Builders of palletizing cells need a six-axis robot arm with a vacuum gripper that they can bolt into their own lines. It lifts packs off a conveyor and stacks them on pallets standing all round it, two shifts a day. Packs vary in size and arrive out of place, so the gripper has to find them itself, and it must not drop one when the electricity fails. Some builders will fit tools of their own, so the wrist needs a standard face.

The control cabinet is separate and comes from another supplier. One power cable joins it to the arm. The cell also supplies compressed air at 6 bar.

We expect to make 1,000 a year. We are a maker of machined iron castings and gears; our lathes take work up to 400 mm long. The works cost should stay under $30,000 without the cabinet.

| Target | Value |
|---|---|
| Payload, gripper included | 180 kg |
| Reach, swing axis to wrist centre | 2,702 mm |
| Swing | full circle, 360° |
| Speed, first three axes | at least 100°/s |
| Speed, wrist axes | at least 150°/s |
| Lasting torque, wrist axes | at least 900, 900 and 550 N m |
| Repeatability | 0.5 mm |
| Field of suction | at least 400 × 300 mm |
| Mass with gripper | at most 1,300 kg |
| Width of foot | at most 700 mm |
| Tool face | ISO 9409-1-125-6-M10 |
| Supply | 400 V, 5 kW on average |
| Surroundings | 0 to 45 °C, IP54 |

**Design reasoning**

**What 180 kg at full reach asks**

At full reach the payload alone puts 180 × 9.81 × 2.38 m = 4,200 N m on the shoulder. With the arm's own weight I estimate 11,400 N m. At the elbow the payload gives 180 × 9.81 × 1.26 m = 2,230 N m with the tool face looking down. With housing, forearm and a wrist held out ahead I estimate 4,610 N m. These two numbers shape the arm.

The links are 325 mm from swing axis to shoulder, 1,150 to the elbow, then 300 up and 1,225 along the forearm. With the lower arm leaning 76°, the reach is 325 + 1,150 × sin 76° + √(300² + 1,225²) = 2,702 mm.

**Relieving the shoulder**

Carrying 11,400 N m directly takes nearly twice the 6,000 N m reducer. A counterweight on a 0.6 m tail would need 5,400 / (9.81 × 0.6) = 920 kg, which breaks the mass limit. I use a 25 kN gas spring beside the lower arm. At 76° its lever is 216 mm, so it gives 5,400 N m, and it uses about 170 of its 250 mm stroke.

**One-sided joints**

A forked lower arm needs a second bearing and a second bore in line at each joint. I buy cycloidal reducers that contain their own main bearings, so the lower arm lies on one side of both its joints. That saves castings and boring, which the cost aim needs.

**Wrist motors near the elbow**

A wrist motor weighs 11 kg. Two of them at the wrist would add 22 × 9.81 × 1.26 = 270 N m to an elbow that has nothing to spare. All three therefore sit behind a gear case just ahead of the elbow. Roll turns the whole forearm. Bend and twist run through it on a tube with a shaft inside, then through mitre gears and four spur gears in each cheek of the wrist fork.

The tube is 691 mm long, beyond our lathes, so its turned ends are pressed and pinned on a plain middle. At 427 mm the middle is still too long for them, and must be shortened or bought finished. The 751 mm shaft is cut from hardened, ground bar. The wrist housing is aluminium, since each kilogram there costs the elbow 12 N m.

**Six drives from three motors**

Swing and elbow share one motor, the shoulder has a longer one, and the wrist uses three alike. Fewer types help the price.

- Swing: 28.4 N m through 154 to 1 gives 4,380 N m before losses; the reducer is rated 3,136. No weight acts here, only inertia. The payload's is 180 × 2.7² = 1,310 kg m², and I estimate that the arm doubles it. The 7,800 N m peak then reaches full speed in about 0.7 s.
- Shoulder: 35 N m through 202.5 to 1 gives 7,100 N m before losses, for a rated 6,000.
- Elbow: 28.4 N m through 192.75 to 1 gives 5,470 N m before losses, for a rated 4,600.
- Roll, bend and twist: 11.5 N m through 116, 124 and 75 to 1 gives 1,340, 1,420 and 860 N m before losses. They are rated 1,000, 1,000 and 618.

The elbow motor runs fastest, at 125 / 6 × 192.75 = 4,020 rpm of its 4,200. Every motor has a brake. The shoulder's 60 N m holds 12,150 N m at the joint, only 7% over the 11,400 I estimate without the spring's gas: heavier castings would need a larger brake.

The roll reducer is sized by tilting: 3,000 N m at rest and 4,500 in a 0.5 g lift, against 5,700 allowed.

**A full circle with a stop**

A fixed stop would take its own width out of the circle. Here a lug under the turning head tips a lever on the base onto one of two buffers, and stops against it 3° beyond either end.

**Castings**

Base, turning head, lower arm, elbow housing, forearm and fork are sand-cast iron: grey for the base, ductile for the rest. Welded boxes would need many plates and stress relief, while at 1,000 a year the patterns pay. Cores make the large parts hollow. Most machined faces get 2 to 4 mm of stock, and draft is mostly 1 to 2°.

The forearm's wall is 10 mm at the waist and thickens toward both ends, so that the metal there can feed it. At the waist, 1,000 N m from the wrist plus 245 kg on 0.49 m makes 2,180 N m at rest, or 15 MPa. The neck of the elbow housing works harder. I estimate 134 MPa at its top edge in a normal cycle, so a 20 mm cove lies there. Whether that lasts isn't shown: the iron's grade and fatigue strength must be set against it.

Spur gears are hobbed from case-hardening steel, mitre gears are bought, brackets are laser-cut plate, and the long gripper sections are extruded aluminium.

**Holding the pack**

Three hollow aluminium profiles carry 63 cups in a field of 466 × 362 mm. Each profile is its own vacuum chamber with an ejector and a switch. Valves in the cups shut those that no pack covers. The full field holds 63 × 66 = 4,160 N. With 30 kg taken by the gripper, a 150 kg pack in a 0.5 g lift needs 2,210 N. The air valve is open without current, so a power cut leaves the vacuum on for as long as the cell's air lasts. Then the pack falls. To slow the arm takes about 2 s, and to lower the pack 2 m at 0.25 m/s another 8. For these 10 s a 100-litre air receiver behind a non-return valve comes with the arm and stands ahead of its inlet. Reckoned at 320 l/min each, the three ejectors use 160 litres of free air, and the receiver gives 200 between 6 and 4 bar. At 4 bar the cups must still carry the pack's 1,470 N, which is to be tested. The cabinet needs a standby supply of 5 kW for the same 10 s, or 50 kJ, with which the arm slows gently and sets the pack down. The cell's gate must stay locked while a pack hangs, so the manual asks the builder for a lock that opens only by current, and only while the arm rests and the vacuum switches show no pack. A 3D camera is to find the packs; its range and accuracy must still be specified.

**Cables and hoses**

Motor wires and signal cables rise through a 90 mm bore on the swing axis into a hood. Over this stretch the motor wires run as loose single cores without jackets, so that they bear the twist. The air hose stands still and ends in a rotary union. Outside, one conduit, with the air hose beside it, runs round the head, up a rail on the lower arm and over the elbow. Two hoses go on to the gripper, one for air and one for signals.

**Assembly and service**

The swing reducer is screwed under the head, and both are lowered onto the base over the cable tube. Shoulder reducer, motor and lower arm follow, then the spring, with the arm upright and the spring uncharged. The elbow housing comes next. Forearm and wrist are built on the bench and joined to the gear case before their motors go in. The gripper comes last. Grease inlets and outlets are reached from outside, and the connector plate comes off with slack in its cables.

**Check against the brief**

The model below still lacks the air receiver with its non-return valve, the standby supply, the monitored axes, the hose limits and a gentler swing brake or a fence that catches the pack; all of them hold up its release. Until then a power cut can drop the pack.

- Payload: to be tested. The elbow's worst pose asks for 4,610 N m, 0.2% more than the 4,600 it can lift without end. To hold that, the motor needs only 4,610 / 192.75 = 23.9 of its 28.4 N m, and the 11,600 N m peak covers moves. The reducer is rated 4,900, little above my estimate, so the finished castings must be weighed. Taking 1 kg off the wrist would bring the elbow within its 4,600. Near 68° of lean, a constant 25 kN in the spring would leave the shoulder about 6,070 N m. It needs 25.3 kN, which the gas should pass as it is compressed. To be tested. A full load must also stay near level: tipped on its side, the bend's 1,000 N m hold 180 kg only with its centre of mass within 0.34 m of the tool face, and the cups' lips already lie at 0.33 m.
- Reach: met, 2,702 mm.
- Swing: met, ±180°.
- Speeds: met for each axis alone, 125, 115 and 125°/s against 100, then 182, 175 and 265°/s against 150. With the heaviest packs at full reach the swing misses its 100°/s and is held to 75, for the grip's sake. This stays open: the grip must be strengthened, or the buyer asked whether 75 will do.
- Wrist torque: met, 1,000, 1,000 and 618 N m against 900, 900 and 550.
- Repeatability: to be tested. The gear trains leave about 1 arcmin at the bend, or 0.16 mm at the cups. At full reach 1 arcmin in the swing would make 0.79 mm, so its reducer's lost motion must be specified.
- Suction field: met, 466 × 362 mm against 400 × 300. The hardest swing, about 1.5 g sideways at full speed and reach, throws off a 150 kg pack: it pulls with 2,210 N, and at a friction of 0.5 the cups hold 0.5 × (4,160 − 1,470) = 1,345 N. Brakes that drop in mid-swing throw it off too: 60 × 154 = 9,240 N m on 2 × 1,310 kg m² pull it with about 1,430 N. In a stop the motors therefore slow the arm first, and the brakes drop at rest; a fault that cuts the drives at once still throws the pack off. Before release the swing needs a gentler brake, or the cell a fence that catches the pack. The controller slows the swing to suit each pack, so that the sideways pull stays within two thirds of what the cups hold. For 150 kg at full reach that means 75°/s and 80°/s²: 4.6 m/s² outward and 3.8 along the path make 6.0, or about 895 N. The limits are to be tested.
- Mass: met, budgeted at 1,050 of 1,300 kg. Heavier castings may bring it near 1,150.
- Foot: met, 625 of 700 mm wide; the connector box stands out 88 mm behind it.
- Tool face: met, six M10 on 125 mm, with an 80 mm pilot.
- Supply: the motors are wound for 400 V and the air parts suit 6 bar; average power is to be tested. One cable serves the motors; the gripper's 24 V and Ethernet need two more, and the buyer must be asked.
- Temperature and IP54: to be tested. The bearing seat in the aluminium wrist should stay tight to 68 °C.
- Two-shift life: to be worked out from the stacking cycle, then tested.
- Cost: not costed against the $30,000; quotes for the bought parts are needed. Shared motors, one-sided joints and sand castings serve it.

Three more weak spots remain. The swing buffers take an overrun only at about a quarter of full speed, and the shoulder's only at teaching speed, so the controller must brake first. Should it fail, the arm breaks its stops, the elbow's too, whose buffers are no larger, so the cabinet needs safety-rated monitoring of all three axes that cuts the drives in time. The encoders of these three motors are rated SIL 2 for it; the cabinet's supplier has to confirm that his drives suit them. How early each axis must be cut is still to be worked out: the swing's brake alone needs about 39° from full speed. The gripper hoses limit the wrist's travel and are drawn tight when bend and twist are both near their ends; the controller must bar this, as a torn air hose drops the pack. How far each may turn has to be found on the first arm, with the hoses on. In some poses the camera would meet the forearm, or the cups the head, and the controller has to avoid them.

design.py (build123d, millimetres) builds the pieces and their assembly, and ends with product, the parts list, where each made piece names the folder of its shop programs. Its other words: bodies: what moves as one, the first standing still; joins: how the copies of a body hold; joints: a tree, each at 0 in the pose drawn; stops: copies that meet at the end of a range; loops: pins that close a linkage; couples: gears, screws, belts and cables; followers: pushed along until they touch; order: each copy with the way it comes from, and how far; show: about six seconds of the product at work; stands: false if it is held, hung or bolted down; mounted: what a wall, door or bench holds; pushed: stays until it is moved on; yearly: how many are made in a year; spec: the ratings, loads, sizes and flows of such a product; drives: what moves each axis; tools: tool points with their payload; harnesses: wires and cables with their ends, holds and runs, cut to length; tolerances: datums, sizes and fits that matter, by piece. Part 1 of 6:

FILE: design.py
"""Six-axis handling robot, 180 kg at 2702 mm, with a vacuum area gripper."""
import math
from bisect import bisect
from dataclasses import dataclass, replace
from functools import cache
from itertools import accumulate

from build123d import *


# ---------------------------------------------------------------- axes
SHOULDER_X, SHOULDER_Z = 325, 650
ARM_L = 1150  # shoulder to elbow
ROLL_Z = 300  # elbow up to the forearm's axis
FOREARM_L = 1225  # elbow to wrist centre
FLANGE_L = 225  # wrist centre to tool flange
ELBOW_POSE, TWIST_POSE = 10, 32
SHOULDER_RANGE, ELBOW_RANGE, BEND_RANGE = (-60, 76), (-86, 90), 130
OVERRUN, ELBOW_OVERRUN = 2, 4  # degrees from a software limit to its stop; the elbow's stop faces stay as cast

# ---------------------------------------------------------------- shop sizes
STOCK, DRAFT = 3, 2  # machining stock and draft of the castings
EDGE_BREAK = 0.3  # cut edges that a hand meets are chamfered so far on the mill, or tumbled; they are drawn square
SLIP, PRESS = 0.04, 0.04  # play of a spigot, interference of a press fit
MILLED_FIT = 0.06  # the middle of H9, for seats over 100
CLOSE_FIT = 0.02  # the middle of H7 and of h7, for the spigots that centre the wrist's gears
SEAL_FIT, PLUG_FIT = 0.3, 1.2  # interference of a shaft seal's case, and of a rubber plug
BEARING_FIT, SEAT_FIT = 0.01, 0.02  # k5 on a bearing's journal, N7 in a tight seat
PITCHES = {3: 0.5, 4: 0.7, 5: 0.8, 6: 1, 8: 1.25, 10: 1.5, 12: 1.75, 16: 2, 20: 2.5}
CLEAR = {3: 3.4, 4: 4.5, 5: 5.5, 6: 6.6, 8: 9, 10: 11, 12: 13.5, 16: 17.5, 20: 22}
HEADS = {3: 5.5, 4: 7, 5: 8.5, 6: 10, 8: 13, 10: 16, 12: 18, 16: 24, 20: 30}  # ISO 4762
SOCKETS = {3: 2.5, 4: 3, 5: 4, 6: 5, 8: 6, 10: 8, 12: 10, 16: 14}
WASHER_T = 0.7  # DIN 6798 for M6, pressed flat and without its teeth
LEAD_IN = (1.44, 2.5)  # width and depth of the 30 degree mouth of a bore that a rubber ring enters
G14, G12 = (13.16, 1.337), (20.96, 1.814)  # ISO 228 pipe threads
EYE_BOLTS = {12: (21, 32), 20: (31, 50)}  # thread and spot face for the riggers' DIN 580 eye bolts, which bear 240 and 860 kg each at 45 degrees
BORE_CLIPS = {68: (71, 2.65, 2.5, 6.1), 85: (87, 2.2, 2, 4)}  # the groove's diameter and width, the ring's thickness and width
BORE_CLIP_KINDS = {68: "bore circlip DIN 472", 85: "flat wire snap ring for bores"}  # the narrow one touches only the thin bearing's outer ring
CENTRE = ((0, 0),)


def polar(r, angle):
    return r * math.cos(math.radians(angle)), r * math.sin(math.radians(angle))


def ring(circle, count, first=None):
    """Evenly spaced spots on a bolt circle; they straddle the x axis unless the first angle is given."""
    return tuple(polar(circle / 2, (180 / count if first is None else first) + 360 * k / count) for k in range(count))


def grid(xs, ys):
    return tuple((x, y) for x in xs for y in ys)


def spun(spots, angle):
    c, s = polar(1, angle)
    return tuple((x * c - y * s, x * s + y * c, *rest) for x, y, *rest in spots)


# ---------------------------------------------------------------- motors and reducers
@dataclass(frozen=True)
class Motor:
    """AC servo motor: the flange face is z = 0, the shaft points to -z, the sockets lie toward +x."""
    name: str
    sold_as: str
    square: float
    corners: float  # diameter over the flange's corners
    flange_t: float
    frame_l: float
    pilot_d: float
    circle: float
    screw: int
    collar: tuple  # diameter, length
    shaft: tuple  # diameter, end
    key: tuple  # width, top from the axis
    end_screw: int
    rotor: tuple  # diameter, length
    bearing: tuple  # outside, width
    seal_d: float
    brake: tuple  # diameter, length
    encoder: tuple
    grams: tuple  # stator, rotor, brake, encoder
    angled: bool = False  # the sockets look to the rear
    plug: int = 40  # the power socket: M40 bears 70 A, M23 28 A
    slip: float = SLIP  # how much smaller the pilot is than its name

    @property
    def o_ring(self):
        return math.ceil(self.pilot_d + 4)

    def socket(self, power):
        """The mouth of the power or the encoder socket."""
        r, z = (self.square / 2, self.frame_l - 24) if power else (self.encoder[0] / 2, self.frame_l + self.brake[1] + self.encoder[1] / 2)
        return up(z - 10 if power else z + 14, r + (18 if power else 11)) if self.angled else front(r + (22 if power else 14), 0, z)


MAIN_MOTOR = Motor("Main motor", "AC servo motor 180 frame, 400 V 4.4 kW, 28.4 N m at 19 A, 71 N m peak, up to 4200 rpm, with 24 V brake 60 N m and absolute encoder rated SIL 2",
                   180, 230, 18, 155, 114.3, 200, 12, (35, 12), (32, 65), (10, 19), 10, (92, 100), (72, 17), 52, (138, 48), (96, 36), (14000, 5800, 3200, 500))
SHOULDER_MOTOR = replace(MAIN_MOTOR, name="Shoulder motor",
                         sold_as="AC servo motor 180 frame, 400 V 5.5 kW, 35 N m at 23.3 A, 88 N m peak, up to 4200 rpm, with 24 V brake 60 N m and absolute encoder rated SIL 2",
                         frame_l=180, rotor=(92, 125), grams=(16500, 7100, 3200, 500))
WRIST_MOTOR = Motor("Wrist motor", "AC servo motor 130 frame, 400 V 1.8 kW, 11.5 N m at 7.2 A, 29 N m peak, up to 3900 rpm, with 24 V brake 20 N m and absolute encoder",
                    130, 166, 12, 162, 110, 145, 8, (25, 19), (22, 60), (6, 13.5), 6, (62, 110), (52, 15), 40, (104, 44), (80, 36), (6200, 2900, 1500, 400), True, 23, CLOSE_FIT)
MOTOR_SCREW_L = {"swing": 35, "shoulder": 35, "elbow": 30, "roll": 20, "bend": 20, "twist": 20}  # their holes end short of the grease


@dataclass(frozen=True)
class Reducer:
    """Two-stage cycloidal reducer: the carrier's face is z = 0, and the unit reaches to +z."""
    name: str
    sold_as: str
    ratio: float
    length: float
    carrier_d: float
    case_d: float
    flange_d: float
    flange: tuple  # from, to
    proud: float  # of the carrier beyond the case
    cheeks: tuple  # thickness of the carrier's two discs
    bearing: float  # section of the main bearings
    bore: float  # through the carrier, for the input
    case_spots: tuple
    case_screw: int
    carrier_spots: tuple
    carrier_screw: int
    grams: tuple  # case, carrier with cranks and discs, input
    face_ring: int  # bore of the O-ring in the carrier's face
    lid: float = 0  # how far the case's end wall stands beyond the carrier
    slip: float = SLIP  # how much smaller the two spigots are than their names


ELBOW_GROUPS = (30, 150, 270)  # the three groups of screws in the elbow hub
ELBOW_SPOTS = tuple(p for a in ELBOW_GROUPS for p in spun(((109, 12), (109, -12), (99, 35), (99, -35), (85, 12), (85, -12)), a))
# Sizes of the reducers
SWING = Reducer("Swing reducer", "hollow cycloidal reducer size 320, 3136 N m, 35.61 to 1, with main bearings", 35.61, 140, 330, 380, 440, (90, 120), 14, (44, 14), 20, 134,
                ring(410, 24), 12, ring(286, 18), 16, (25000, 45000, 4500), 214)
SHOULDER = Reducer("Shoulder reducer", "cycloidal reducer size 600, 6000 N m, 203.5 to 1, with main bearings", 203.5, 150, 272, 300, 362, (45, 75), 15, (44, 14), 16, 64,
                   ring(330, 32), 12, ring(240, 16), 16, (21000, 55000, 2500), 214, 14)
ELBOW = Reducer("Elbow reducer", "cycloidal reducer size 500, 4900 N m, 192.75 to 1, with main bearings", 192.75, 140, 246, 274, 325, (88, 118), 34, (44, 14), 15, 64,
                ring(300, 24), 12, ELBOW_SPOTS, 12, (15000, 38000, 2000), 148)
# Forearm, wrist and payload tilt the roll reducer with 3000 N m at rest and 4500 in a lift of 0.5 g: its main bearings set its size.
ROLL = Reducer("Roll reducer", "hollow cycloidal reducer size 160, 1600 N m, 35 to 1, with taper roller main bearings for a tilting moment of 5700 N m",
               35, 96, 176, 199, 250, (53, 75), 12, (20, 10), 14, 64, ring(228, 16), 10, ring(132, 12), 10, (7800, 13500, 1300), 148, slip=CLOSE_FIT)
BEND = Reducer("Bend reducer", "cycloidal reducer size 100, 1000 N m, 41 to 1, with main bearings", 41, 76, 138, 160, 189, (30, 50), 10, (26, 10), 9, 60,
               ring(174, 16), 8, ring(114, 12), 10, (3200, 5400, 500), 92, 4)
TWIST = Reducer("Twist reducer", "cycloidal reducer size 60, 620 N m, 31 to 1, with main bearings", 31, 76, 122, 140, 174, (28, 48), 8, (23, 10), 8, 40,
                ring(157, 12), 8, ring(100, 12), 8, (2800, 4800, 400), 78)
PRESSED_INPUT = (BEND, TWIST)  # their input gears are pressed on their shafts at the bench, and slide into mesh with the cranks' gears
GREASE_WAY = 16  # the three ways between a carrier's posts
SHOULDER_PORT, GREASE_PIPE = (-98, -10), (14, 90)  # the outlet in the shoulder reducer's lid; across flats and length of its extension


@dataclass(frozen=True)
class Gear:
    """Spur gear: the teeth reach from z = 0 to width, the hub on to length; the keyway lies toward +x."""
    module: float
    teeth: int
    width: float
    bore: float
    key: tuple = None  # width, top from the axis
    hub_d: float = 0
    length: float = 0
    backlash: float = 0.04  # of its mesh, in modules

    @property
    def d(self):
        return self.module * self.teeth

    @property
    def tip_d(self):
        return self.module * (self.teeth + 2)

    @property
    def thinning(self):
        return self.backlash * self.module / 2


# Sizes of the gearing
MITRE_BACKLASH = 0.06  # in mm: 1 arcmin at the bend and 1.6 at the twist
CASE_BACKLASH = 0.08  # modules, in the gear case: the centres may close by 0.22, and the three spigots between them stray by 0.15 at most
SWING_BACKLASH = 0.08  # modules: it leaves room for the play of the swing motor and the reducer in their milled seats
SHIM_T, SHIM_RING_T = 0.46, 1  # under a cartridge, and behind the mitre gear of a long shaft: each is picked to set its gear's depth
SHAFT_D, TUBE_D, TUBE_BORE = 20, 40, 25  # the wrist's shafts, and the tube round the long one
KEY_W, KEY_L, KEY_SUNK, KEY_ROOM = 6, 16, 3.5, 2.8  # DIN 6885
KEYWAY_W = KEY_W - 0.02  # P9 in the shaft
SHRINK_FIT = 0.03
TUBE_MITRE_FIT = 0.015  # less for the gear that lies over the needle bearing: it closes that seat by 0.01, from M6 to N6, and shares the torque with its key
CENTRE_GEAR = Gear(2.5, 104, 24, 126, backlash=SWING_BACKLASH)
SWING_PINION = Gear(2.5, 24, 28, 32, (10, 19.3), 48, 55, SWING_BACKLASH)
WRIST_PINION = Gear(2, 22, 20, 22, (6, 13.8), 35, 43, CASE_BACKLASH)
TWIST_PINION = replace(WRIST_PINION, teeth=26)
ROLL_PINION = replace(WRIST_PINION, length=69)
# The wheels grow toward the front, so that each pinion passes those behind its own with 1 mm to spare.
ROLL_WHEEL = Gear(2, 73, 18, 54, backlash=CASE_BACKLASH)
BEND_WHEEL = Gear(2, 68, 18, TUBE_D - SHRINK_FIT, (KEY_W, TUBE_D / 2 + KEY_ROOM), backlash=CASE_BACKLASH)
TWIST_WHEEL = Gear(2, 63, 18, SHAFT_D - SHRINK_FIT, (KEY_W, SHAFT_D / 2 + KEY_ROOM), 27, 20, CASE_BACKLASH)
TRANSFER_GEAR = Gear(2.5, 28, 16, SHAFT_D - SHRINK_FIT, (KEY_W, SHAFT_D / 2 + KEY_ROOM), 27, 19)
IDLER = Gear(2.5, 28, 16, 42)
MESH_S = (CENTRE_GEAR.d + SWING_PINION.d) / 2
WRIST_PAIRS = {"roll": (ROLL_PINION, ROLL_WHEEL), "bend": (WRIST_PINION, BEND_WHEEL), "twist": (TWIST_PINION, TWIST_WHEEL)}
CENTRE_GEAR_SPOTS, ROLL_WHEEL_SPOTS = ring(156, 8), ring(80, 6)
SWING_INPUT_Z, ROLL_INPUT_Z = 160, 108  # the faces that these two wheels lie on, from the carrier's face
BEARINGS = {  # bore, outside, width, over the inner ring
    "6804": (20, 32, 7, 23.8), "6004": (20, 42, 12, 27), "6204": (20, 47, 14, 28.6), "6008": (40, 68, 15, 50), "6912": (60, 85, 13, 69)}
TURNING_OUTER = ("6204", "6912")  # only the ring that turns under its load is tight; the other is pushed home
SEAT_D = {number: sizes[1] - SEAT_FIT * (number in TURNING_OUTER) for number, sizes in BEARINGS.items()}
SEAT_D["6912"] -= SEAT_FIT  # P7: in aluminium it stays tight up to 68 C
FLOAT = 1  # room on each side of a bearing that does not locate its shaft
SHAFT_SEAL, TUBE_SEAL, TRUNNION_SEAL = (SHAFT_D, 30, 7), (50, 62, 7), (60, 90, 8)  # DIN 3760: shaft, outside, width

# ---------------------------------------------------------------- base
FOOT_W, FOOT_T = 625, 28
ANCHORS = grid((-275, 275), (-200, 200)) + grid((-200, 200), (-275, 275))  # eight M20
BASE_R, BASE_TOP, BASE_WALL = 246, 276, 14
DECK_Z, DECK_T = 160, 30
BOX_X, BOX_W, BOX_H = -400, 330, 190  # the connector box
LUG_ANGLES = (126, 234)
STOP_ANGLE, STOP_R, STOP_Z, STOP_LEAN = 188, 284, 213, 35  # the swing stop's lever: where its pin lies, and how far it leans each way
STOP_LEVER, STOP_TAIL, STOP_PIN = (30, 40, 103), 14, (12, 80)  # width, thickness and length from the pin
STOP_BUFFER, STOP_BLOCK, STOP_CHEEK = 56, (110, 42), (18, 15)  # a buffer's middle along the lever; the block's half length and reach, and a cheek's half width and rise, from the pin
BASE_EYES, BASE_EYE_Z = ring(730, 4), 70  # four M20 eye bolts lift the whole robot
SUMP_D, SUMP_ANGLE, SUMP_Z, SUMP_MOUTH, SUMP_PLUG = 200, 100, 144, 259, (16, 1.5)  # the lowest point of the swing's grease room, and its way to the outside
CABLE_TUBE_D, CABLE_TUBE_BORE = 100, 90
PLATE_Z = 100  # middle of the connector plate
PLATE_SIZE, PLATE_WINDOW, PLATE_SPOTS = (300, 160, 10), (256, 112, 14), grid((-140, 0, 140), (-68, 68))
BASE_CLAMP_X, BASE_CLAMP_Z, EARTH_AT = -190, 78, (-216, -24)

# ---------------------------------------------------------------- turning head
SKIRT_Z = DECK_Z + SWING.flange[1]
TABLE_R, TABLE_Z = 300, (322, 350)
HEAD_PARTING, HEAD_GATE = 340, (499, -50)
SWING_MOTOR_ANGLE, SWING_MOTOR_Z = 200, 385
SEAL_Z = 366  # of the seal round the cable tube
WALL_Y, WEB_SUNK = (105, 175), 26  # the upright that carries the shoulder
SHOULDER_FACE_Y, SHOULDER_MOTOR_Y = 115, 165
BUFFER_X, BUFFER_Y, BUFFER_DROP = 140, -72, 175  # the buffers' faces from the shoulder axis
BUFFER_D, BUFFER_H, BUFFER_STUD = 75, 25, (12, 24)
DOG_ANGLES, DOG_R, DOG_Z = (234, 312), 296, 335  # blocks on the table's rim, by which the swing's zero is set against the base's lugs
DOG_SPOTS = ((-16, 0), (16, 0))
PAD_Z = TABLE_Z[1] - 2  # the flat for the guard
GUARD_SPOTS = ((-35, -268), (65, -262))
CHIN_Z = HEAD_PARTING + 92
CREST_W, CREST_Z, CREST_COVES = 26, 500, (30, 15)  # the chin's top sweeps up into the upright, which the balancer bends away from it
CHIN_ROOF_R = 8  # round the roof of the chin's hollow, and the stop lug's root
TABLE_EYES, CHIN_EYE = (polar(276, 105), polar(276, 250)), (236, 30)  # three M12 eye bolts hang the head level, with its reducer
HOOD_R, HOOD_H, HOOD_FOOT, HOOD_SPOTS = 66, 165, 10, grid((-80, 80), (0,))  # the hood over the cable tube
CABLE_WINDOW = (15, 605, 76)  # x, z and width of the way to the shoulder motor
HOOD_TOP, HOOD_ROOF = (44, -18.5), 30  # radius and middle of its top, and the roof's thickness
ENTRY_D, ENTRY_AT = 42, (0, -35)  # the well in which the harness is potted, beside the air swivel on the axis
REAR_CLAMP_AT, REAR_CLAMP_Z, REAR_CLAMP_ANGLE = (-264, 70), 440, 208

# ---------------------------------------------------------------- balancer
LOWER_PIVOT, UPPER_PIVOT = (25, -238), (0, 720)  # x, z from the shoulder axis
PIVOT_Y = -183  # the faces of their bosses
PIN_D, PIN_SUNK, PIN_COLLAR = 50, 50, 3
EYE_R, EYE_W, EYE_L, EYE_RECESS = 66, 68, 120, 9
EYE_BORE, EYE_NEEDLES, EYE_NEEDLE_W, EYE_SEAL_W = 58, (5, 33), 25, 4  # two HK5025 with the grease between them, behind a seal
EYE_SPOTS = ring(104, 8)
SPRING_D, SPRING_ROD_D, SPRING_BODY_L, SPRING_STROKE = 104, 88, 390, 250
SPRING_RESERVE = 12  # from its outer stop, with the arm upright; it would bottom at 93 degrees, and a crushed buffer stops the arm at 87
SPRING_STUD = (30, 2, 36)  # thread, pitch, length
SPRING_L = math.dist(LOWER_PIVOT, UPPER_PIVOT) - 2 * EYE_L

# ---------------------------------------------------------------- lower arm
ARM_PARTING, ARM_WALL = -85, 11
ARM_ROWS = [  # height, half depth, outer face, inner face, how full the outer half is
    (-180, 180, -152, 34, 2.7), (90, 172, -152, 38, 2.7), (230, 149, -153, 47, 2.7), (400, 139, -156, 46, 2.7), (580, 131, -161, 36, 2.7),
    (720, 122, -168, 10, 2.8), (850, 117, -182, -16, 3), (980, 122, -209, -32, 3.4), (1130, 141, -212, -66, 3.8)]
HUB_R, HUB_Y = 191, SHOULDER_FACE_Y - SHOULDER.flange[1]
HUB_SCREW_Y = -60
TOP_R, TOP_Y = 164, (-200, -60)
TOP_POCKET, TOP_SCREW_Y = (97, 32, 62), -180  # the oval pockets: radius, half sizes
ELBOW_FACE_Y = -145
ARM_WINDOWS, ARM_WINDOW_D = (360, 600, 840), 80  # core holes in the inner face
RAIL_POSTS, RAIL_BOSS_Y, RAIL_Y = grid((-30, 30), (808, 872)), -192, -284
RAIL_CLAMPS = (335, 775)
FINGER_R, FINGER_HALF, FINGER_Y = (173, 202), 10.5, -4  # the elbow's upper stop: radii, half angle and end of the arm's finger
RIM_R, RIM_WALL = FINGER_R[0] - 1, 14  # the rim that is milled round the elbow's socket, and the wall that stays under it
FINGER_BUFFER, FINGER_STUD, FINGER_BUFFER_Y = (30, 20), (8, 20), -18  # the buffer on the finger's lower flank
ANVIL_X, ANVIL_Y, ANVIL_Z = 290, -50, 162  # its lower stop: where the gear case lands on the arm's buffer
ARM_EYE_R, ARM_EYE_W = 176, 36  # the lug on top of the elbow hub, for the M12 eye bolt that hangs the arm upright

# ---------------------------------------------------------------- elbow housing and forearm
RING_R, RING_Y = 167, ELBOW_FACE_Y + ELBOW.flange[1]
ELBOW_MOTOR_Y = 25
CASE_X, ROLL_FACE_X = 240, 435  # the wrist motors' face, the forearm's root
CASE_NOSE_X = ROLL_FACE_X - ROLL.flange[1]
CASE_WALL = 18
CASE_RIM, CASE_RIBS = 18, (275, 290, 305)  # the rim's thickness, and the heights of the three ribs on the right
NECK_COVE = (224, 167, 20)  # x, z and radius of the cove in which the neck's top meets the gear case, which pulls on it
NECK_TOP, NECK_FILLET = 149, 12  # the neck's top at that cove, and the fillet between its right face and the anvil
ANVIL_HALF, ANVIL_TAIL = 42, 52  # the anvil reaches forward, and back into the cove
MOTOR_ANGLES = {"roll": 90, "bend": 210, "twist": 330}  # round the forearm's axis, from the left
MOTOR_SPOTS = {axis: polar((pinion.d + wheel.d) / 2, MOTOR_ANGLES[axis]) for axis, (pinion, wheel) in WRIST_PAIRS.items()}
HORN_X, HORN_Z = -165, 207  # the horn that carries the cable plate
HORN_FOOT, HORN_SIZE, HORN_SLOPE = 140, (64, 68, 80), 15  # bolted on, so that the cutter reaches the motors' face
HORN_SPOTS, HORN_FOOT_SPOTS = ((-18, 0), (18, 0)), ((8, -16), (8, 16))
HOLD_RIB = (290, 164)  # x, y of the holes in the rib that holds the housing on the mill
UNION_AT = (285, -30, 478)
UNION_SPOTS = ((0, -18), (0, 18))
FOREARM_R = 75
WAIST_Z, WAIST_WALL, END_WALL, COLLAR_WALL = 300, 10, 12, 13  # the forearm's wall grows from the tube's middle toward both risers
COLLAR_R, COLLAR_L = 86, 112  # the thicker stretch at the forearm's root
FORK_X, FORK_R, FORK_SPIGOT = -295, 93, (110, 29)  # the joint of forearm and fork, from the wrist centre
FORK_SPOTS, FORK_FLANGE_T, FORK_RING = ring(168, 16), 16, (130, 3)

# ---------------------------------------------------------------- wrist
CHEEK_R, CHEEK_H, CHEEK_T, CHEEK_FLOOR = 100, 60, 44, 16
CHEEK_POCKET = (CHEEK_R - 16, CHEEK_H - 15)
CHEEKS = {-1: 92, 1: 116}  # inner faces of the right and the left cheek
CROSS_X = -3 * TRANSFER_GEAR.d  # where the long shafts' mitre gears meet
COVER_SPOTS = grid((-215, -150), (-52, 52)) + ((CROSS_X - 52, 0),) + tuple(polar(CHEEK_R - 8, a) for a in range(-135, 136, 45))
COVER_T, COVER_CROWN = 8, 13
CARTRIDGE_D, CARTRIDGE_L, CARTRIDGE_FLANGE = 60, 50, (86, 5)
CARTRIDGE_SPOTS = ring(72, 4)
CARTRIDGE_SEAT = CHEEKS[-1] + CHEEK_FLOOR  # from the apex of its mitre gear
NOSE_R, TWIST_FACE = 88, 198
NOSE_LUG_X = 73  # the flats of the nose's corner lugs
TOOL_D, TOOL_PILOT, TOOL_CIRCLE, TOOL_PIN = 160, 80, 125, 10  # ISO 9409-1-125-6-M10
TOOL_SPOTS = ring(TOOL_CIRCLE, 6)

# ---------------------------------------------------------------- brackets and clamps
SHEET_T, SHEET_R, SHEET_K = 6.35, 9, 0.43
CONDUIT_D, TRUNK_D, BUNDLE_D, AIR_D, DRESS_D, CABLE_D = 48, 29, 40, 12, 19, 4.3
CLAMP_SPOTS, CLAMP_H, CLAMP_AIR_H, CLAMP_EAR = ((0, -35), (0, 35)), 30, 62, 6
HOSE_CLAMP_SPOTS, HOSE_CLAMP_H = ((0, -27), (0, 27)), 14
HOSE_EYES = grid((-10, 10), (HOSE_CLAMP_H,))
GUARD_Y, GUARD_CLAMP = -381, (10, -322)
PLATE_CLAMP = (-150, 240)  # y, z on the elbow's cable plate
UNION_THREAD, USER_THREAD, DATA_THREAD = (20, 1.5), (25, 1.5), (16, 1.5)
UNION_H, UNION_BACK, UNION_CLAMP = 32, 32, 150  # the fittings' height; the screws and the hoses' clamp ahead of them
POWER_SOCKET_AT, AIR_INLET_AT, USER_INLET_AT, DATA_INLET_AT, BOARD_AT = (-62, -25), (-56, 28), (-104, 28), (-14, 28), (62, 0)  # on the connector plate
POWER_SOCKET_SPOTS, POWER_SOCKET_WINDOW = grid((-65, 65), (-16, 16)), (112, 35)  # bulkhead housing size 24B
POWER_MODULES = {"arm power": (-27, 52), "swing power": (9, 16), "wrist power": (27, 16), "signals": (45, 16)}  # middle and width of its contact modules
BOARD_SIZE, BOARD_SPOTS, BOARD_STANDOFF = (110, 80, 1.6), grid((-49, 49), (-34, 34)), 10
CELL_Y = -24
CELL_PEGS = grid((-8.5, 8.5), (CELL_Y,))  # of a CR123 holder

# ---------------------------------------------------------------- gripper, from the tool flange's face
ADAPTER_T, POST_AF, POST_L = 20, 24, 100
POST_SPOTS = tuple(polar(TOOL_CIRCLE / 2, a) for a in (60, 120, 240, 300))
MOUNT_T, MOUNT_SIZE = 9.53, (170, 214)
BEAM_W, BEAM_H, BEAM_L, BEAM_Y = 40, 80, 344, 85
CUP_PITCH, CUP_ROWS, CUPS_A_ROW, CUP_D, CUP_H = 52, 3, 7, 50, 53
PROFILE_W, PROFILE_H, PROFILE_L, PROFILE_Y = CUP_ROWS * CUP_PITCH - 1, 58, CUPS_A_ROW * CUP_PITCH, -12
PROFILE_X = tuple(k * CUP_ROWS * CUP_PITCH for k in (-1, 0, 1))
PROFILE_TOP = -ADAPTER_T - POST_L - MOUNT_T - BEAM_H
SLOT_LIP, SLOT_DEEP = 4.5, 12.2  # T-slot 8
CAP_T, GASKET_T, GASKET_GAP = 20, 1.5, 1.25
CAP_SPOTS = grid((-68, 68), (-20, 20))
CUP_SPOTS = grid((-CUP_PITCH, 0, CUP_PITCH), [(k - CUPS_A_ROW // 2) * CUP_PITCH for k in range(CUPS_A_ROW)])
BEAM_SCREW_X = tuple(k * CUP_PITCH for k in (-3, -2, -1, 1, 2, 3))
MOUNT_SCREW_X = (-74, -22, 22, 74)
EDGE_SLOT_X = 4 * CUP_PITCH
GUSSET_T, GUSSET_BAR, GUSSET_Y = 9.53, (30, 120, 46), -97
GUSSET_SCREW_Y, BAR_SCREW_Y = (-48, -16, 16, 48), (-32, 32)
CAMERA_TILT, CAMERA_FOOT, CAMERA_SIZE = 18, (-198, -63), (570, 130, 62)
CAMERA_POSTS = grid((-200, 200), (-16, 16))
VALVE_Y, SWITCH_AT, SWITCH_TURNS = 101, (-182, -12), (0, 90, 70)  # each module has a vacuum switch; the inner two look along the beams


# ================================================================ planes, sketches and features
def up(z, x=0, y=0):
    return Plane((x, y, z), (1, 0, 0), (0, 0, 1))


def down(z, x=0, y=0):
    return Plane((x, y, z), (1, 0, 0), (0, 0, -1))


def left(y, x=0, z=0):
    return Plane((x, y, z), (1, 0, 0), (0, 1, 0))


def right(y, x=0, z=0):
    return Plane((x, y, z), (1, 0, 0), (0, -1, 0))


def front(x, y=0, z=0):
    return Plane((x, y, z), (0, 1, 0), (1, 0, 0))


def back(x, y=0, z=0):
    return Plane((x, y, z), (0, 1, 0), (-1, 0, 0))


def outward(side, distance, x=0):
    """A plane across the wrist that looks to that side."""
    return left(distance, x) if side > 0 else right(-distance, x)


def radial(angle, r, z):
    """A plane that looks away from the z axis; its y points up."""
    return Plane(Rot(0, 0, angle) * front(r, 0, z).location)


def tilted(plane, angle):
    """The plane, turned about its x."""
    return Plane(plane.location * Rot(angle, 0, 0))


def turned_by(plane, angle):
    return Plane(plane.location * Rot(0, 0, angle))


def outline(*corners):
    """A polygon; a third number rounds that corner."""
    with BuildSketch() as sketch:
        Polygon(*[c[:2] for c in corners], align=None)
        for x, y, radius in (c for c in corners if len(c) > 2):
            fillet(sketch.vertices().sort_by_distance((x, y, 0))[0], radius)
    return sketch.sketch


def oblong(length, width, radius=0, x=0, y=0):
    return outline(*[(x + i * length / 2, y + k * width / 2, *([radius] if radius else [])) for i, k in ((-1, -1), (1, -1), (1, 1), (-1, 1))])


def corners_of(length, width, radius, x=0, y=0):
    return tuple((x + i * length / 2, y + k * width / 2, radius) for i, k in ((-1, -1), (1, -1), (1, 1), (-1, 1)))


def prism(plane, sketch, height, taper=0, mode=Mode.ADD):
    return extrude(plane * sketch, amount=height, taper=taper, mode=mode)


def both_ways(plane, corners, height, other=None):
    """A drafted prism to each side of the parting."""
    prism(plane, outline(*corners), height, DRAFT)
    prism(Plane(plane.location * Rot(180, 0, 0)), outline(*[(u, -v, *r) for u, v, *r in corners]), other or height, DRAFT)


def turn(plane, profile, mode=Mode.ADD):
    """A profile of (radius, height) corners, revolved about the plane's normal."""
    return revolve(plane.location * Plane.XZ.location * outline(*profile), Axis(plane.origin, plane.z_dir), mode=mode)


def rod(plane, d, start, end, spots=CENTRE, mode=Mode.ADD):
    with Locations(*[plane.location * Pos(x, y, (start + end) / 2) for x, y in spots]):
        Cylinder(d / 2, abs(end - start), mode=mode)


def bore(plane, d, start, end, spots=CENTRE):
    rod(plane, d, start, end, spots, Mode.SUBTRACT)


def block(x, y, z, mode=Mode.ADD):
    with Locations((sum(x) / 2, sum(y) / 2, sum(z) / 2)):
        Box(x[1] - x[0], y[1] - y[0], z[1] - z[0], mode=mode)


def boss(plane, d, depth, stock=STOCK, draft=DRAFT):
    """A cast boss under a face that is machined on the plane."""
    turn(plane, [(0, stock), (d / 2, stock), (d / 2 + (depth + stock) * math.tan(math.radians(draft)), -depth), (0, -depth)])


def ridge(plane, size, stock=2):
    """Trims a face that lies across the parting, and is machined on the plane, to a roof with draft; its ridge runs along the plane's x."""
    rise = size / 2 * math.tan(math.radians(1.3))
    roof = outline((-size / 2, stock), (0, stock + rise), (size / 2, stock), (size / 2, stock + 12), (-size / 2, stock + 12))
    prism(Plane(plane.location * front(-size / 2).location), roof, size, mode=Mode.SUBTRACT)


def blend(radius):
    """Fillets the edges where the last feature meets the body."""
    fillet(edges(Select.NEW), radius)


@dataclass(frozen=True)
class Seat:
    """A round face on the plane, with the wall that rises from it; cored: what is open in its middle beforehand."""
    plane: Plane
    d: float
    height: float
    cored: float = 0
    fit: bool = False  # the wall is bored to H7 or milled to H9, with a lead-in at its mouth
    behind: bool = False  # the back of a flange, cut from its front
    sealed: bool = False  # a rubber ring enters it, over a long lead-in
    close: bool = False  # it is milled to H7

    @property
    def r(self):
        return (self.d + (CLOSE_FIT if self.close else MILLED_FIT) * (self.fit and self.d > 100)) / 2

    def tools(self):
        r, h = self.r, self.height
        inner = self.cored / 2 if self.behind else 0
        wide, deep = LEAD_IN if self.sealed else (0.5, 0.5)
        wall = [(r, h - deep), (r + wide, h)] if self.fit else [(r, h)]
        return [turn(self.plane, [(inner, 0), (r, 0), *wall, (inner, h)], Mode.PRIVATE)]


@dataclass(frozen=True)
class Groove:
    """The groove for an O-ring in a face: a quarter of squeeze, filled to three quarters; the ring lies against the outer wall."""
    plane: Plane
    bore: float
    cord: float

    @property
    def radii(self):
        return self.bore / 2 - 0.4 * self.cord, self.bore / 2 + self.cord

    @property
    def depth(self):
        return 0.75 * self.cord

    @property
    def middle(self):
        return self.plane.offset(-self.depth / 2).location

    def tools(self):
        inner, outer = self.radii
        return [turn(self.plane, [(inner, -self.depth), (outer, -self.depth), (outer, 0), (inner, 0)], Mode.PRIVATE)]


@dataclass(frozen=True)
class Recess:
    """A groove in the wall of a bore, from the plane down."""
    plane: Plane
    bore: float
    d: float
    width: float

    def tools(self):
        inner = self.bore / 2 - 1
        return [turn(self.plane, [(inner, -self.width), (self.d / 2, -self.width), (self.d / 2, 0), (inner, 0)], Mode.PRIVATE)]


def clip_recess(seat, number):
    """The groove for the circlip that holds this bearing on its seat."""
    _, outside, width, _ = BEARINGS[number]
    d, wide, thick, _ = BORE_CLIPS[outside]
    return Recess(seat.offset(width + thick), outside, d, wide)


@dataclass(frozen=True)
class Pad:
    """A raised flat, milled across."""
    plane: Plane
    length: float
    width: float
    height: float = STOCK + 1

    def tools(self):
        return [prism(self.plane, oblong(self.length, self.width), self.height, mode=Mode.PRIVATE)]


class Flank(Pad):
    """A flat that the rim of a disc cutter reaches from the end of its length."""


@dataclass(frozen=True)
class Holes:
    """Holes from the plane down. sink: diameter and height of a counterbore above the plane; cone: diameter of a countersink; point: the drill's angle."""
    plane: Plane
    spots: tuple
    d: float
    depth: float
    pitch: float = 0
    through: bool = False
    sink: tuple = None
    cone: float = 0
    reamed: bool = False
    point: float = 140

    @property
    def drill(self):
        core = self.d - self.pitch - 0.3 * self.reamed
        return round(core * 2) / 2 if core > 13 else round(core + 0.01, 1)

    @property
    def drilled(self):
        return self.depth + (0 if self.through else 3 * self.pitch + 2 * self.reamed)

    def tools(self):
        r, core = self.d / 2, self.drill / 2
        mouth = [(0, 0), (self.cone / 2, 0), (r, r - self.cone / 2)] if self.cone else [(0, 0), (r, 0)]
        if self.sink:
            mouth = [(0, self.sink[1]), (self.sink[0] / 2, self.sink[1]), (self.sink[0] / 2, 0), *mouth[1:]]
        run_out = [(core, -self.depth), (core, -self.drilled)] if self.drilled > self.depth else []
        point = 0 if self.through else core / math.tan(math.radians(self.point / 2))
        hole = turn(Plane.XY, [*mouth, (r, -self.depth), *run_out, (0, -self.drilled - point)], Mode.PRIVATE)
        return [place * hole for place in self.places()]

    def places(self, lift=0):
        return [self.plane.location * Pos(x, y, lift) for x, y in self.spots]


def tapped(plane, spots, size, depth, through=False):
    return Holes(plane, spots, size, depth, PITCHES[size], through)


def cleared(plane, spots, size, depth, sunk=0):
    """Clearance holes for cap screws whose heads bear on the plane."""
    return Holes(plane, spots, CLEAR[size], depth, through=True, sink=(HEADS[size] + 2, sunk) if sunk else None)


def countersunk(plane, spots, size, depth):
    return Holes(plane, spots, CLEAR[size], depth, through=True, cone=2.24 * size)


def buffer_tap(seat, stud=BUFFER_STUD):
    return tapped(seat, CENTRE, stud[0], stud[1] + 3)


def lifting_points(plane, spots, size=12, through=0, sunk=0):
    return Holes(plane, spots, size, through or EYE_BOLTS[size][0], PITCHES[size], bool(through), (EYE_BOLTS[size][1], sunk) if sunk else None)


def grease_port(plane, wall, sunk=6):
    """M10 x 1 for a DIN 908 plug, on a spot face, and the bore that leads on through the wall."""
    return [Holes(plane, CENTRE, 10, 11, 1, sink=(18, sunk) if sunk else None), Holes(plane, CENTRE, 9, wall)]


def each(cuts):
    return [cut for entry in cuts.values() for cut in (entry if isinstance(entry, list) else [entry])]


def machine(cuts):
    """Takes the seats, pads and holes out of the part that is being built."""
    for cut in each(cuts):
        add(cut.tools(), mode=Mode.SUBTRACT, clean=False)


def arm_section(z, half, outer, inner, full):
    """The lower arm across its length: full toward the inner face, crowned toward the outer, with draft from the parting."""
    sides = []
    for rise, power in ((inner - ARM_PARTING, 4), (outer - ARM_PARTING, full)):
        lean = math.tan(math.radians(DRAFT)) * abs(rise)
        turns = [k * math.pi / 400 for k in range(401)]
        shares = [math.sin(t) ** (2 / power) if 0 < k < 400 else 0 for k, t in enumerate(turns)]
        fine = [Vector((half - lean * s) * math.copysign(abs(math.cos(t)) ** (2 / power), math.cos(t)), ARM_PARTING + rise * s, z) for t, s in zip(turns, shares)]
        run = [0, *accumulate((b - a).length for a, b in zip(fine, fine[1:]))]
        marks = [(bisect(run, s := run[-1] * k / 12) - 1, s) for k in range(1, 12)]
        points = [fine[0], *(fine[i] + (fine[i + 1] - fine[i]) * ((s - run[i]) / (run[i + 1] - run[i])) for i, s in marks), fine[-1]]
        ways = [Vector(-lean, way * rise, 0).normalized() * (run[-1] / 12) for way in (1, -1)]
        sides.append(Edge.make_spline(points, ways, parameters=list(range(13)), scale=False))
    return Face(Wire(sides))


def faired(rows, count):
    """Rows at even steps, on curves that pass through the given ones and never overshoot them."""
    steps = [math.hypot(b[0] - a[0], max(abs(v - u) for u, v in zip(a[1:], b[1:]))) for a, b in zip(rows, rows[1:])]
    rates = [[(v - u) / h for u, v in zip(a, b)] for a, b, h in zip(rows, rows[1:], steps)]
    slopes = [rates[0], *([2 * p * q / (p + q) if p * q > 0 else 0 for p, q in zip(a, b)] for a, b in zip(rates, rates[1:])), rates[-1]]
    out = []
    for i in range(count):
        s, k = i * sum(steps) / (count - 1), 0
        while k < len(steps) - 1 and s > steps[k]:
            s, k = s - steps[k], k + 1
        t, h = s / steps[k], steps[k]
        out.append([(1 + 2 * t) * (1 - t) ** 2 * a + t * (1 - t) ** 2 * h * p + t * t * (3 - 2 * t) * b + t * t * (t - 1) * h * q
                    for a, b, p, q in zip(rows[k], rows[k + 1], slopes[k], slopes[k + 1])])
    return out


# ================================================================ base
STOP_SEAT = radial(STOP_ANGLE, STOP_R, STOP_Z)
# Thrown to either side, the lever lies on a buffer. That takes an overrun at a quarter of full speed; from more, the controller has to brake first.
STOP_BUFFER_SEATS = [Plane(turned_by(STOP_SEAT, side * STOP_LEAN).location * face(-side * (STOP_LEVER[0] / 2 + BUFFER_H), STOP_BUFFER).location) for side, face in ((-1, back), (1, front))]
SUMP_PORT, SUMP_R = radial(SUMP_ANGLE, SUMP_MOUTH, SUMP_Z), SUMP_D / 2 - 8
BASE_HOLDING = Holes(up(DECK_Z - 2), ring(412, 6, 30), 8, DECK_T - 2, through=True)  # they hold the base on the mill, and are plugged afterwards
BASE_JIG = {  # the trough round the reducer drains to the outside
    "drains": [Holes(tilted(radial(angle, BASE_R + 17, DECK_Z - 11), 15), CENTRE, 8, 66, cone=17) for angle in (0, 90, 270)],
    "stop pin": Holes(STOP_SEAT.offset(STOP_BLOCK[1] + 1), CENTRE, STOP_PIN[0], 99, through=True, reamed=True),
    "buffer studs": [buffer_tap(seat) for seat in STOP_BUFFER_SEATS],
    "sump port": [Holes(SUMP_PORT.offset(4), CENTRE, SUMP_PLUG[0], 18, SUMP_PLUG[1], cone=22.5), Holes(SUMP_PORT, CENTRE, SUMP_PLUG[0] - SUMP_PLUG[1], SUMP_MOUTH - SUMP_R, point=118)],
    "plate screws": tapped(back(BOX_X, 0, PLATE_Z), PLATE_SPOTS, 6, 11),
}
BASE_CUTS = {
    "sole": Pad(down(0, -45), 740, FOOT_W + 10, 6),
    "carrier screws": cleared(down(DECK_Z - DECK_T + 2), SWING.carrier_spots, 16, DECK_T - 2, 5),
    "clamp pad": Seat(down(BASE_CLAMP_Z, BASE_CLAMP_X), 100, 4),
    "earth screw": tapped(down(BASE_CLAMP_Z, *EARTH_AT), CENTRE, 6, 14),
    "clamp screws": tapped(down(BASE_CLAMP_Z, BASE_CLAMP_X), CLAMP_SPOTS, 6, 14),
    "carrier seat": [Seat(up(DECK_Z + 6), 362, 4, 320), Seat(up(DECK_Z), SWING.carrier_d, 6, 88, fit=True)],
    "sump": [Seat(up(DECK_Z - 5), SUMP_D, 5, 88), Holes(up(DECK_Z - 5), (polar(SUMP_R, SUMP_ANGLE),), 12, DECK_Z - 5 - SUMP_Z)],
    "tube seat": Seat(up(DECK_Z - DECK_T - 1), CABLE_TUBE_D, DECK_T - 4, 88, fit=True),
    "lifting points": lifting_points(up(BASE_EYE_Z), BASE_EYES, 20, sunk=4),
    "anchor holes": Holes(up(FOOT_T - 2), ANCHORS, CLEAR[20], FOOT_T - 2, through=True, sink=(42, 5)),
    "locating holes": Holes(up(FOOT_T - 2), ((0, -292), (0, 292)), 16, FOOT_T - 2, through=True, sink=(24, 5), reamed=True),
    "connector face": [Flank(turned_by(back(BOX_X, 0, BOX_H / 2 + side * 48), -side * 90), 100, BOX_W + 70, 6) for side in (-1, 1)],
}


@cache
def base_room(reach=8):
    """The hollow under the deck, with the cables' way to the window behind the connector plate."""
    under, inside = DECK_Z - DECK_T, BASE_R - BASE_WALL
    with BuildPart() as room:
        turn(up(0), [(0, -STOCK - reach), (inside + 20, -STOCK - reach), (inside + 22, -STOCK), (inside + 14, under, 14), (46, under), (45, DECK_Z + STOCK), (0, DECK_Z + STOCK)])
        prism(up(-STOCK), oblong(124, BOX_W - 14, 16, BOX_X + 80), BOX_H - 10, DRAFT)
        prism(up(-STOCK), oblong(130, 180, 16, -255), under - 6, DRAFT)
        for angle in LUG_ANGLES:
            prism(turned_by(up(-STOCK), angle), oblong(60, 52, 12, 258), under + 8, DRAFT)
        prism(front(BOX_X - 12, 0, PLATE_Z), oblong(*PLATE_WINDOW), 50)
        for spot, sketch in (((BASE_CLAMP_X, 0), oblong(34, 90, 12)), (EARTH_AT, oblong(36, 24, 10, 6))):
            prism(down(under + 12, *spot), sketch, under + 12 - BASE_CLAMP_Z + STOCK, DRAFT, Mode.SUBTRACT)
    return room.part


@cache
def stop_block():
    """On the connector box: a slanted seat for each of the swing's buffers, and the two cheeks that bear the lever's pin."""
    (half, reach), (cheek, over), lean = STOP_BLOCK, STOP_CHEEK, math.radians(STOP_LEAN)
    foot = turned_by(up(BOX_H - 10, *polar(STOP_R, STOP_ANGLE)), STOP_ANGLE)
    flank = [((STOP_LEVER[0] / 2 + BUFFER_H) / math.cos(lean) + v * math.tan(lean), v) for v in (-40, 80)]
    with BuildPart() as stop:
        prism(foot, oblong(reach + 84, 2 * half, 6, reach / 2 - 42), BASE_TOP + 5 - BOX_H, 1.2)
        prism(STOP_SEAT.offset(-100), outline(*flank, *[(-u, v) for u, v in flank[::-1]]), 200, mode=Mode.SUBTRACT)
        for start, end in ((-60, -STOP_LEVER[1] / 2 - 1), (STOP_LEVER[1] / 2 + 1, reach)):
            prism(foot, oblong(end - start, 2 * cheek, 3, (start + end) / 2), STOP_Z + over + 10 - BOX_H, 1.2)
    return list(stop.solids())


@cache
def base_body():
    inside = BASE_R - BASE_WALL
    with BuildPart() as base:
        prism(up(-STOCK), oblong(FOOT_W, FOOT_W, 90), FOOT_T + STOCK, DRAFT)
        fillet(base.edges().group_by(Axis.Z)[-1], 5)
        turn(up(0), [(0, 10), (BASE_R + 22, 10), (BASE_R + 12, 190, 60), (BASE_R + 1, 225, 60), (BASE_R - 1, BASE_TOP, 4), (0, BASE_TOP)])
        blend(10)
        for angle in (45, 135, 225, 315):  # ribs to the corners
            loft([turned_by(up(20), angle) * oblong(150, 24, 10, 300), turned_by(up(185), angle) * oblong(26, 16, 7, 240)])
        for angle in LUG_ANGLES:  # lugs for setting the zero
            loft([turned_by(up(20), angle) * oblong(74, 84, 10, 268), turned_by(up(BASE_TOP - 4), angle) * oblong(60, 66, 6, 268)])
        with BuildPart(mode=Mode.PRIVATE) as box:
            prism(up(-STOCK), oblong(240, BOX_W + 10, 16, BOX_X + 114.5), BOX_H + STOCK, 1.1)
            fillet(box.edges().group_by(Axis.Z)[-1], 8)
        add(box.part)
        add(stop_block())
        for spot in BASE_EYES:
            boss(up(BASE_EYE_Z, *spot), 46, BASE_EYE_Z - 20)
        turn(up(DECK_Z), [(0, STOCK), (161, STOCK), (162, 6 + STOCK), (177, 6 + STOCK), (181, -2, 4), (inside - 3, -2, 10), (inside + 1, 120), (0, 120)], Mode.SUBTRACT)
    return base.part


@cache
def base_casting():
    with BuildPart() as base:
        add(base_body())
        add(base_room(), mode=Mode.SUBTRACT)
    return base.part


def make_base():
    with BuildPart() as base:
        add(base_casting())
        machine({"holding": BASE_HOLDING} | BASE_JIG | BASE_CUTS)
    return base.part


# ================================================================ turning head
SWING_MOTOR_SEAT = turned_by(up(SWING_MOTOR_Z, *polar(MESH_S, SWING_MOTOR_ANGLE)), SWING_MOTOR_ANGLE + 90)
SHOULDER_MOTOR_SEAT = turned_by(left(SHOULDER_MOTOR_Y, SHOULDER_X, SHOULDER_Z), 180)
LOWER_PIVOT_SEAT = right(PIVOT_Y, SHOULDER_X + LOWER_PIVOT[0], SHOULDER_Z + LOWER_PIVOT[1])
BUFFER_SEATS = [up(SHOULDER_Z - BUFFER_DROP - BUFFER_H, SHOULDER_X + k * BUFFER_X, BUFFER_Y) for k in (-1, 1)]
DOG_SEATS = [radial(angle, DOG_R, DOG_Z) for angle in DOG_ANGLES]
HOOD_SEAT = turned_by(up(SWING_MOTOR_Z), SWING_MOTOR_ANGLE + 90)
REAR_CLAMP_SEAT = turned_by(up(REAR_CLAMP_Z, *REAR_CLAMP_AT), REAR_CLAMP_ANGLE)


def motor_cuts(motor, seat, way_d, way_depth, cored=0):
    """The pilot of a motor, and the way for its pinion."""
    return [Seat(seat.offset(-way_depth), way_d, way_depth, cored), Seat(seat.offset(-5), motor.pilot_d, 5, 49, fit=True, close=motor is WRIST_MOTOR)]

def pivot_cuts(seat, d):
    return [Seat(seat, d, 4, 48), Seat(seat.offset(-PIN_SUNK - 2), PIN_D, PIN_SUNK + 2, fit=True)]


HEAD_JIG = {  # they hold the head on the mill
    "table holes": Holes(up(TABLE_Z[1]), tuple(polar(276, a) for a in (60, 90, 120, 190, 220, 320)), 8, TABLE_Z[1] - TABLE_Z[0], through=True),
}
HEAD_TAPS = {
    "dog screws": [tapped(seat, DOG_SPOTS, 8, 16) for seat in DOG_SEATS],
    "lifting points": [lifting_points(up(TABLE_Z[1]), TABLE_EYES, through=TABLE_Z[1] - TABLE_Z[0]), lifting_points(up(CHIN_Z), (CHIN_EYE,))],
}
HEAD_CUTS = {
    "case seat": [Seat(down(SKIRT_Z), 494, 4, 368), Seat(down(SKIRT_Z + 23), SWING.case_d, 23, 368, fit=True, sealed=True)],
    "case screws": tapped(down(SKIRT_Z), SWING.case_spots, 12, 24),
    "gate": Pad(turned_by(down(HEAD_PARTING + 44, HEAD_GATE[0] + 32, HEAD_GATE[1]), 90), 160, 64, 45),
    "dog flats": [Flank(turned_by(seat, -90), 40, 110) for seat in DOG_SEATS],
    "swing motor face": Seat(SWING_MOTOR_SEAT, 244, 4, 49),
    "swing motor seat": motor_cuts(MAIN_MOTOR, SWING_MOTOR_SEAT, 72, 72),
    "swing motor screws": tapped(SWING_MOTOR_SEAT, ring(MAIN_MOTOR.circle, 4), 12, 21),
    "hood face": Seat(HOOD_SEAT, 200, 4, 94),
    "hood screws": tapped(HOOD_SEAT, HOOD_SPOTS, 8, 17),
    "seal seat": [Seat(up(350), 104, SWING_MOTOR_Z - 350, 94), Seat(up(SEAL_Z), 120, SWING_MOTOR_Z - SEAL_Z, 104, fit=True, sealed=True)],
    "guard flat": Pad(up(PAD_Z, 0, -270), 380, 64),
    "guard screws": tapped(up(PAD_Z), GUARD_SPOTS, 10, PAD_Z - TABLE_Z[0], through=True),
    "clamp pad": Seat(REAR_CLAMP_SEAT, 96, 4),
    "clamp screws": tapped(REAR_CLAMP_SEAT, CLAMP_SPOTS, 6, 14),
    "buffer pads": [Seat(seat, BUFFER_D + 7, 4) for seat in BUFFER_SEATS],
    "buffer studs": [buffer_tap(seat) for seat in BUFFER_SEATS],
    "swing grease": grease_port(up(369, 40, -150), 20) + grease_port(up(369, 130, 70), 20),
    "pivot": pivot_cuts(LOWER_PIVOT_SEAT, 96),
    "carrier seat": Seat(right(SHOULDER_FACE_Y, SHOULDER_X, SHOULDER_Z), SHOULDER.carrier_d, SHOULDER_FACE_Y - WALL_Y[0], 70, fit=True),
    "shoulder motor face": Seat(SHOULDER_MOTOR_SEAT, 280, 12, 70),
    "shoulder motor seat": Seat(SHOULDER_MOTOR_SEAT.offset(-5), SHOULDER_MOTOR.pilot_d, 5, 70, fit=True),
    "shoulder motor screws": tapped(SHOULDER_MOTOR_SEAT, ring(SHOULDER_MOTOR.circle, 4), 12, 21),
    "carrier screws": cleared(SHOULDER_MOTOR_SEAT.offset(-22), SHOULDER.carrier_spots, 16, 28, 22),
    "shoulder grease": grease_port(left(SHOULDER_MOTOR_Y, SHOULDER_X, SHOULDER_Z - 100), SHOULDER_MOTOR_Y - SHOULDER_FACE_Y + 1, 0),  # the inlet
}


@cache
def head_upright():
    """The shoulder's boss and the flanged rib that sweeps from it to the rear of the table."""
    top, thick = SHOULDER_Z + 172, WALL_Y[1] - WALL_Y[0]
    with BuildPart() as upright:
        sweep_line = outline((-228, 344), (470, 344), (SHOULDER_X + 172, SHOULDER_Z - 60, 300), (SHOULDER_X + 172, top, 171), (90, top - 14, 380), (-202, 540, 260))
        prism(right(WALL_Y[1]), sweep_line, thick)
        fillet([e for e in upright.edges() if e.bounding_box().size.Y < 1 and e.center().Z > 345], 9)
        with BuildSketch(mode=Mode.PRIVATE) as web:
            add(sweep_line)
            offset(amount=-22)
            add(oblong(600, 600, 0, -95, 684), mode=Mode.INTERSECT)
            with Locations((SHOULDER_X, SHOULDER_Z)):
                Circle(168, mode=Mode.SUBTRACT)
            fillet([v for v in web.vertices() if v.Y < 385], 24)
        for face, way in ((WALL_Y[0], -1), (WALL_Y[1], 1)):
            prism(right(face), web.sketch, way * WEB_SUNK, mode=Mode.SUBTRACT)
        prism(up(top - 30, 180, sum(WALL_Y) / 2), oblong(110, thick - 6, 6), 25)  # the flat behind the shoulder
        axis = right(0, SHOULDER_X, SHOULDER_Z)
        bore(axis, 264, 0, STOCK - SHOULDER_FACE_Y)
        bore(axis, 272, -SHOULDER_MOTOR_Y - STOCK, -WALL_Y[1])
        bore(axis, 76, 0, -WALL_Y[1])
        bore(right(0, *CABLE_WINDOW[:2]), CABLE_WINDOW[2], 0, -WALL_Y[1])
    return upright.part


@cache
def stop_lug():
    """Under the chin. It tips the stop lever over, and is stopped by it 3 degrees beyond either end of the swing"""
    with BuildPart() as lug:
        both_ways(turned_by(up(HEAD_PARTING), STOP_ANGLE - 180), ((232, -18, 4), (STOP_R + 20, -18, 4), (STOP_R + 20, 18, 4), (232, 18, 4)), 80, HEAD_PARTING - SKIRT_Z - 2)
    return lug.part


@cache
def head_table():
    """The table with its skirt, the chin under the shoulder, and the bosses."""
    low, high = TABLE_Z
    with BuildPart() as table:
        turn(up(0), [(0, SKIRT_Z - STOCK), (241, SKIRT_Z - STOCK), (243, low, 6), (TABLE_R - 1, low, 4), (TABLE_R, HEAD_PARTING), (TABLE_R - 1, high, 4),
                     (228, high, 20), (200, 372, 20), (74, 372), (70, SWING_MOTOR_Z + STOCK), (0, SWING_MOTOR_Z + STOCK)])
        with BuildPart(mode=Mode.PRIVATE) as chin:
            prism(up(HEAD_PARTING), outline((190, -140, 40), (400, -168, 60), (506, -100, 50), (490, 190, 40), (226, 190, 20)), CREST_Z - HEAD_PARTING, 3)
            for y, far, cove in zip((WALL_Y[0], WALL_Y[0] + CREST_W), (-TABLE_R, TABLE_R), CREST_COVES):
                prism(front(0), outline((far, CHIN_Z), (y, CHIN_Z, cove), (y, CREST_Z), (far, CREST_Z)), 2 * TABLE_R, mode=Mode.SUBTRACT)
            fillet(chin.edges().filter_by(GeomType.ELLIPSE).filter_by_position(Axis.Z, CHIN_Z + 1, CREST_Z), 12)
        add(chin.part)
        prism(SWING_MOTOR_SEAT.offset(-40), oblong(190, 190, 36), 40 + STOCK, DRAFT)
        prism(REAR_CLAMP_SEAT.offset(-95), oblong(32, 88, 14), 95 + STOCK, DRAFT)
        prism(HOOD_SEAT.offset(-18), oblong(188, 28, 13), 18 + STOCK, DRAFT)
        for seat in BUFFER_SEATS:
            boss(seat, BUFFER_D + 1, seat.origin.Z - HEAD_PARTING, draft=1.2)
        add(stop_lug())
    return table.part


@cache
def head_rooms():
    """The room of the swing gears, and the hollow of the chin."""
    top = SWING_MOTOR_Z + STOCK
    with BuildPart() as rooms:
        turn(up(0), [(0, SKIRT_Z - 30), (186, SKIRT_Z - 30), (187, SKIRT_Z - STOCK), (184, 352, 10), (49, 352), (48, top), (0, top)])
        both_ways(up(HEAD_PARTING), ((250, -116, 20), (430, -116, 20), (430, -34, 8), (484, -34, 12), (472, 172, 24), (250, 172, 20)), 77, 45)
        add(stop_lug(), mode=Mode.SUBTRACT)
        fillet(rooms.edges().group_by(Axis.Z)[-1], CHIN_ROOF_R)
    return list(rooms.solids())


@cache
def head_body():
    with BuildPart() as head:
        add(head_table())
        add(head_upright())
        boss(LOWER_PIVOT_SEAT, 84, 70, draft=1)
    return head.part


@cache
def head_casting():
    with BuildPart() as head:
        add(head_body())
        add(head_rooms(), mode=Mode.SUBTRACT)
    return head.part
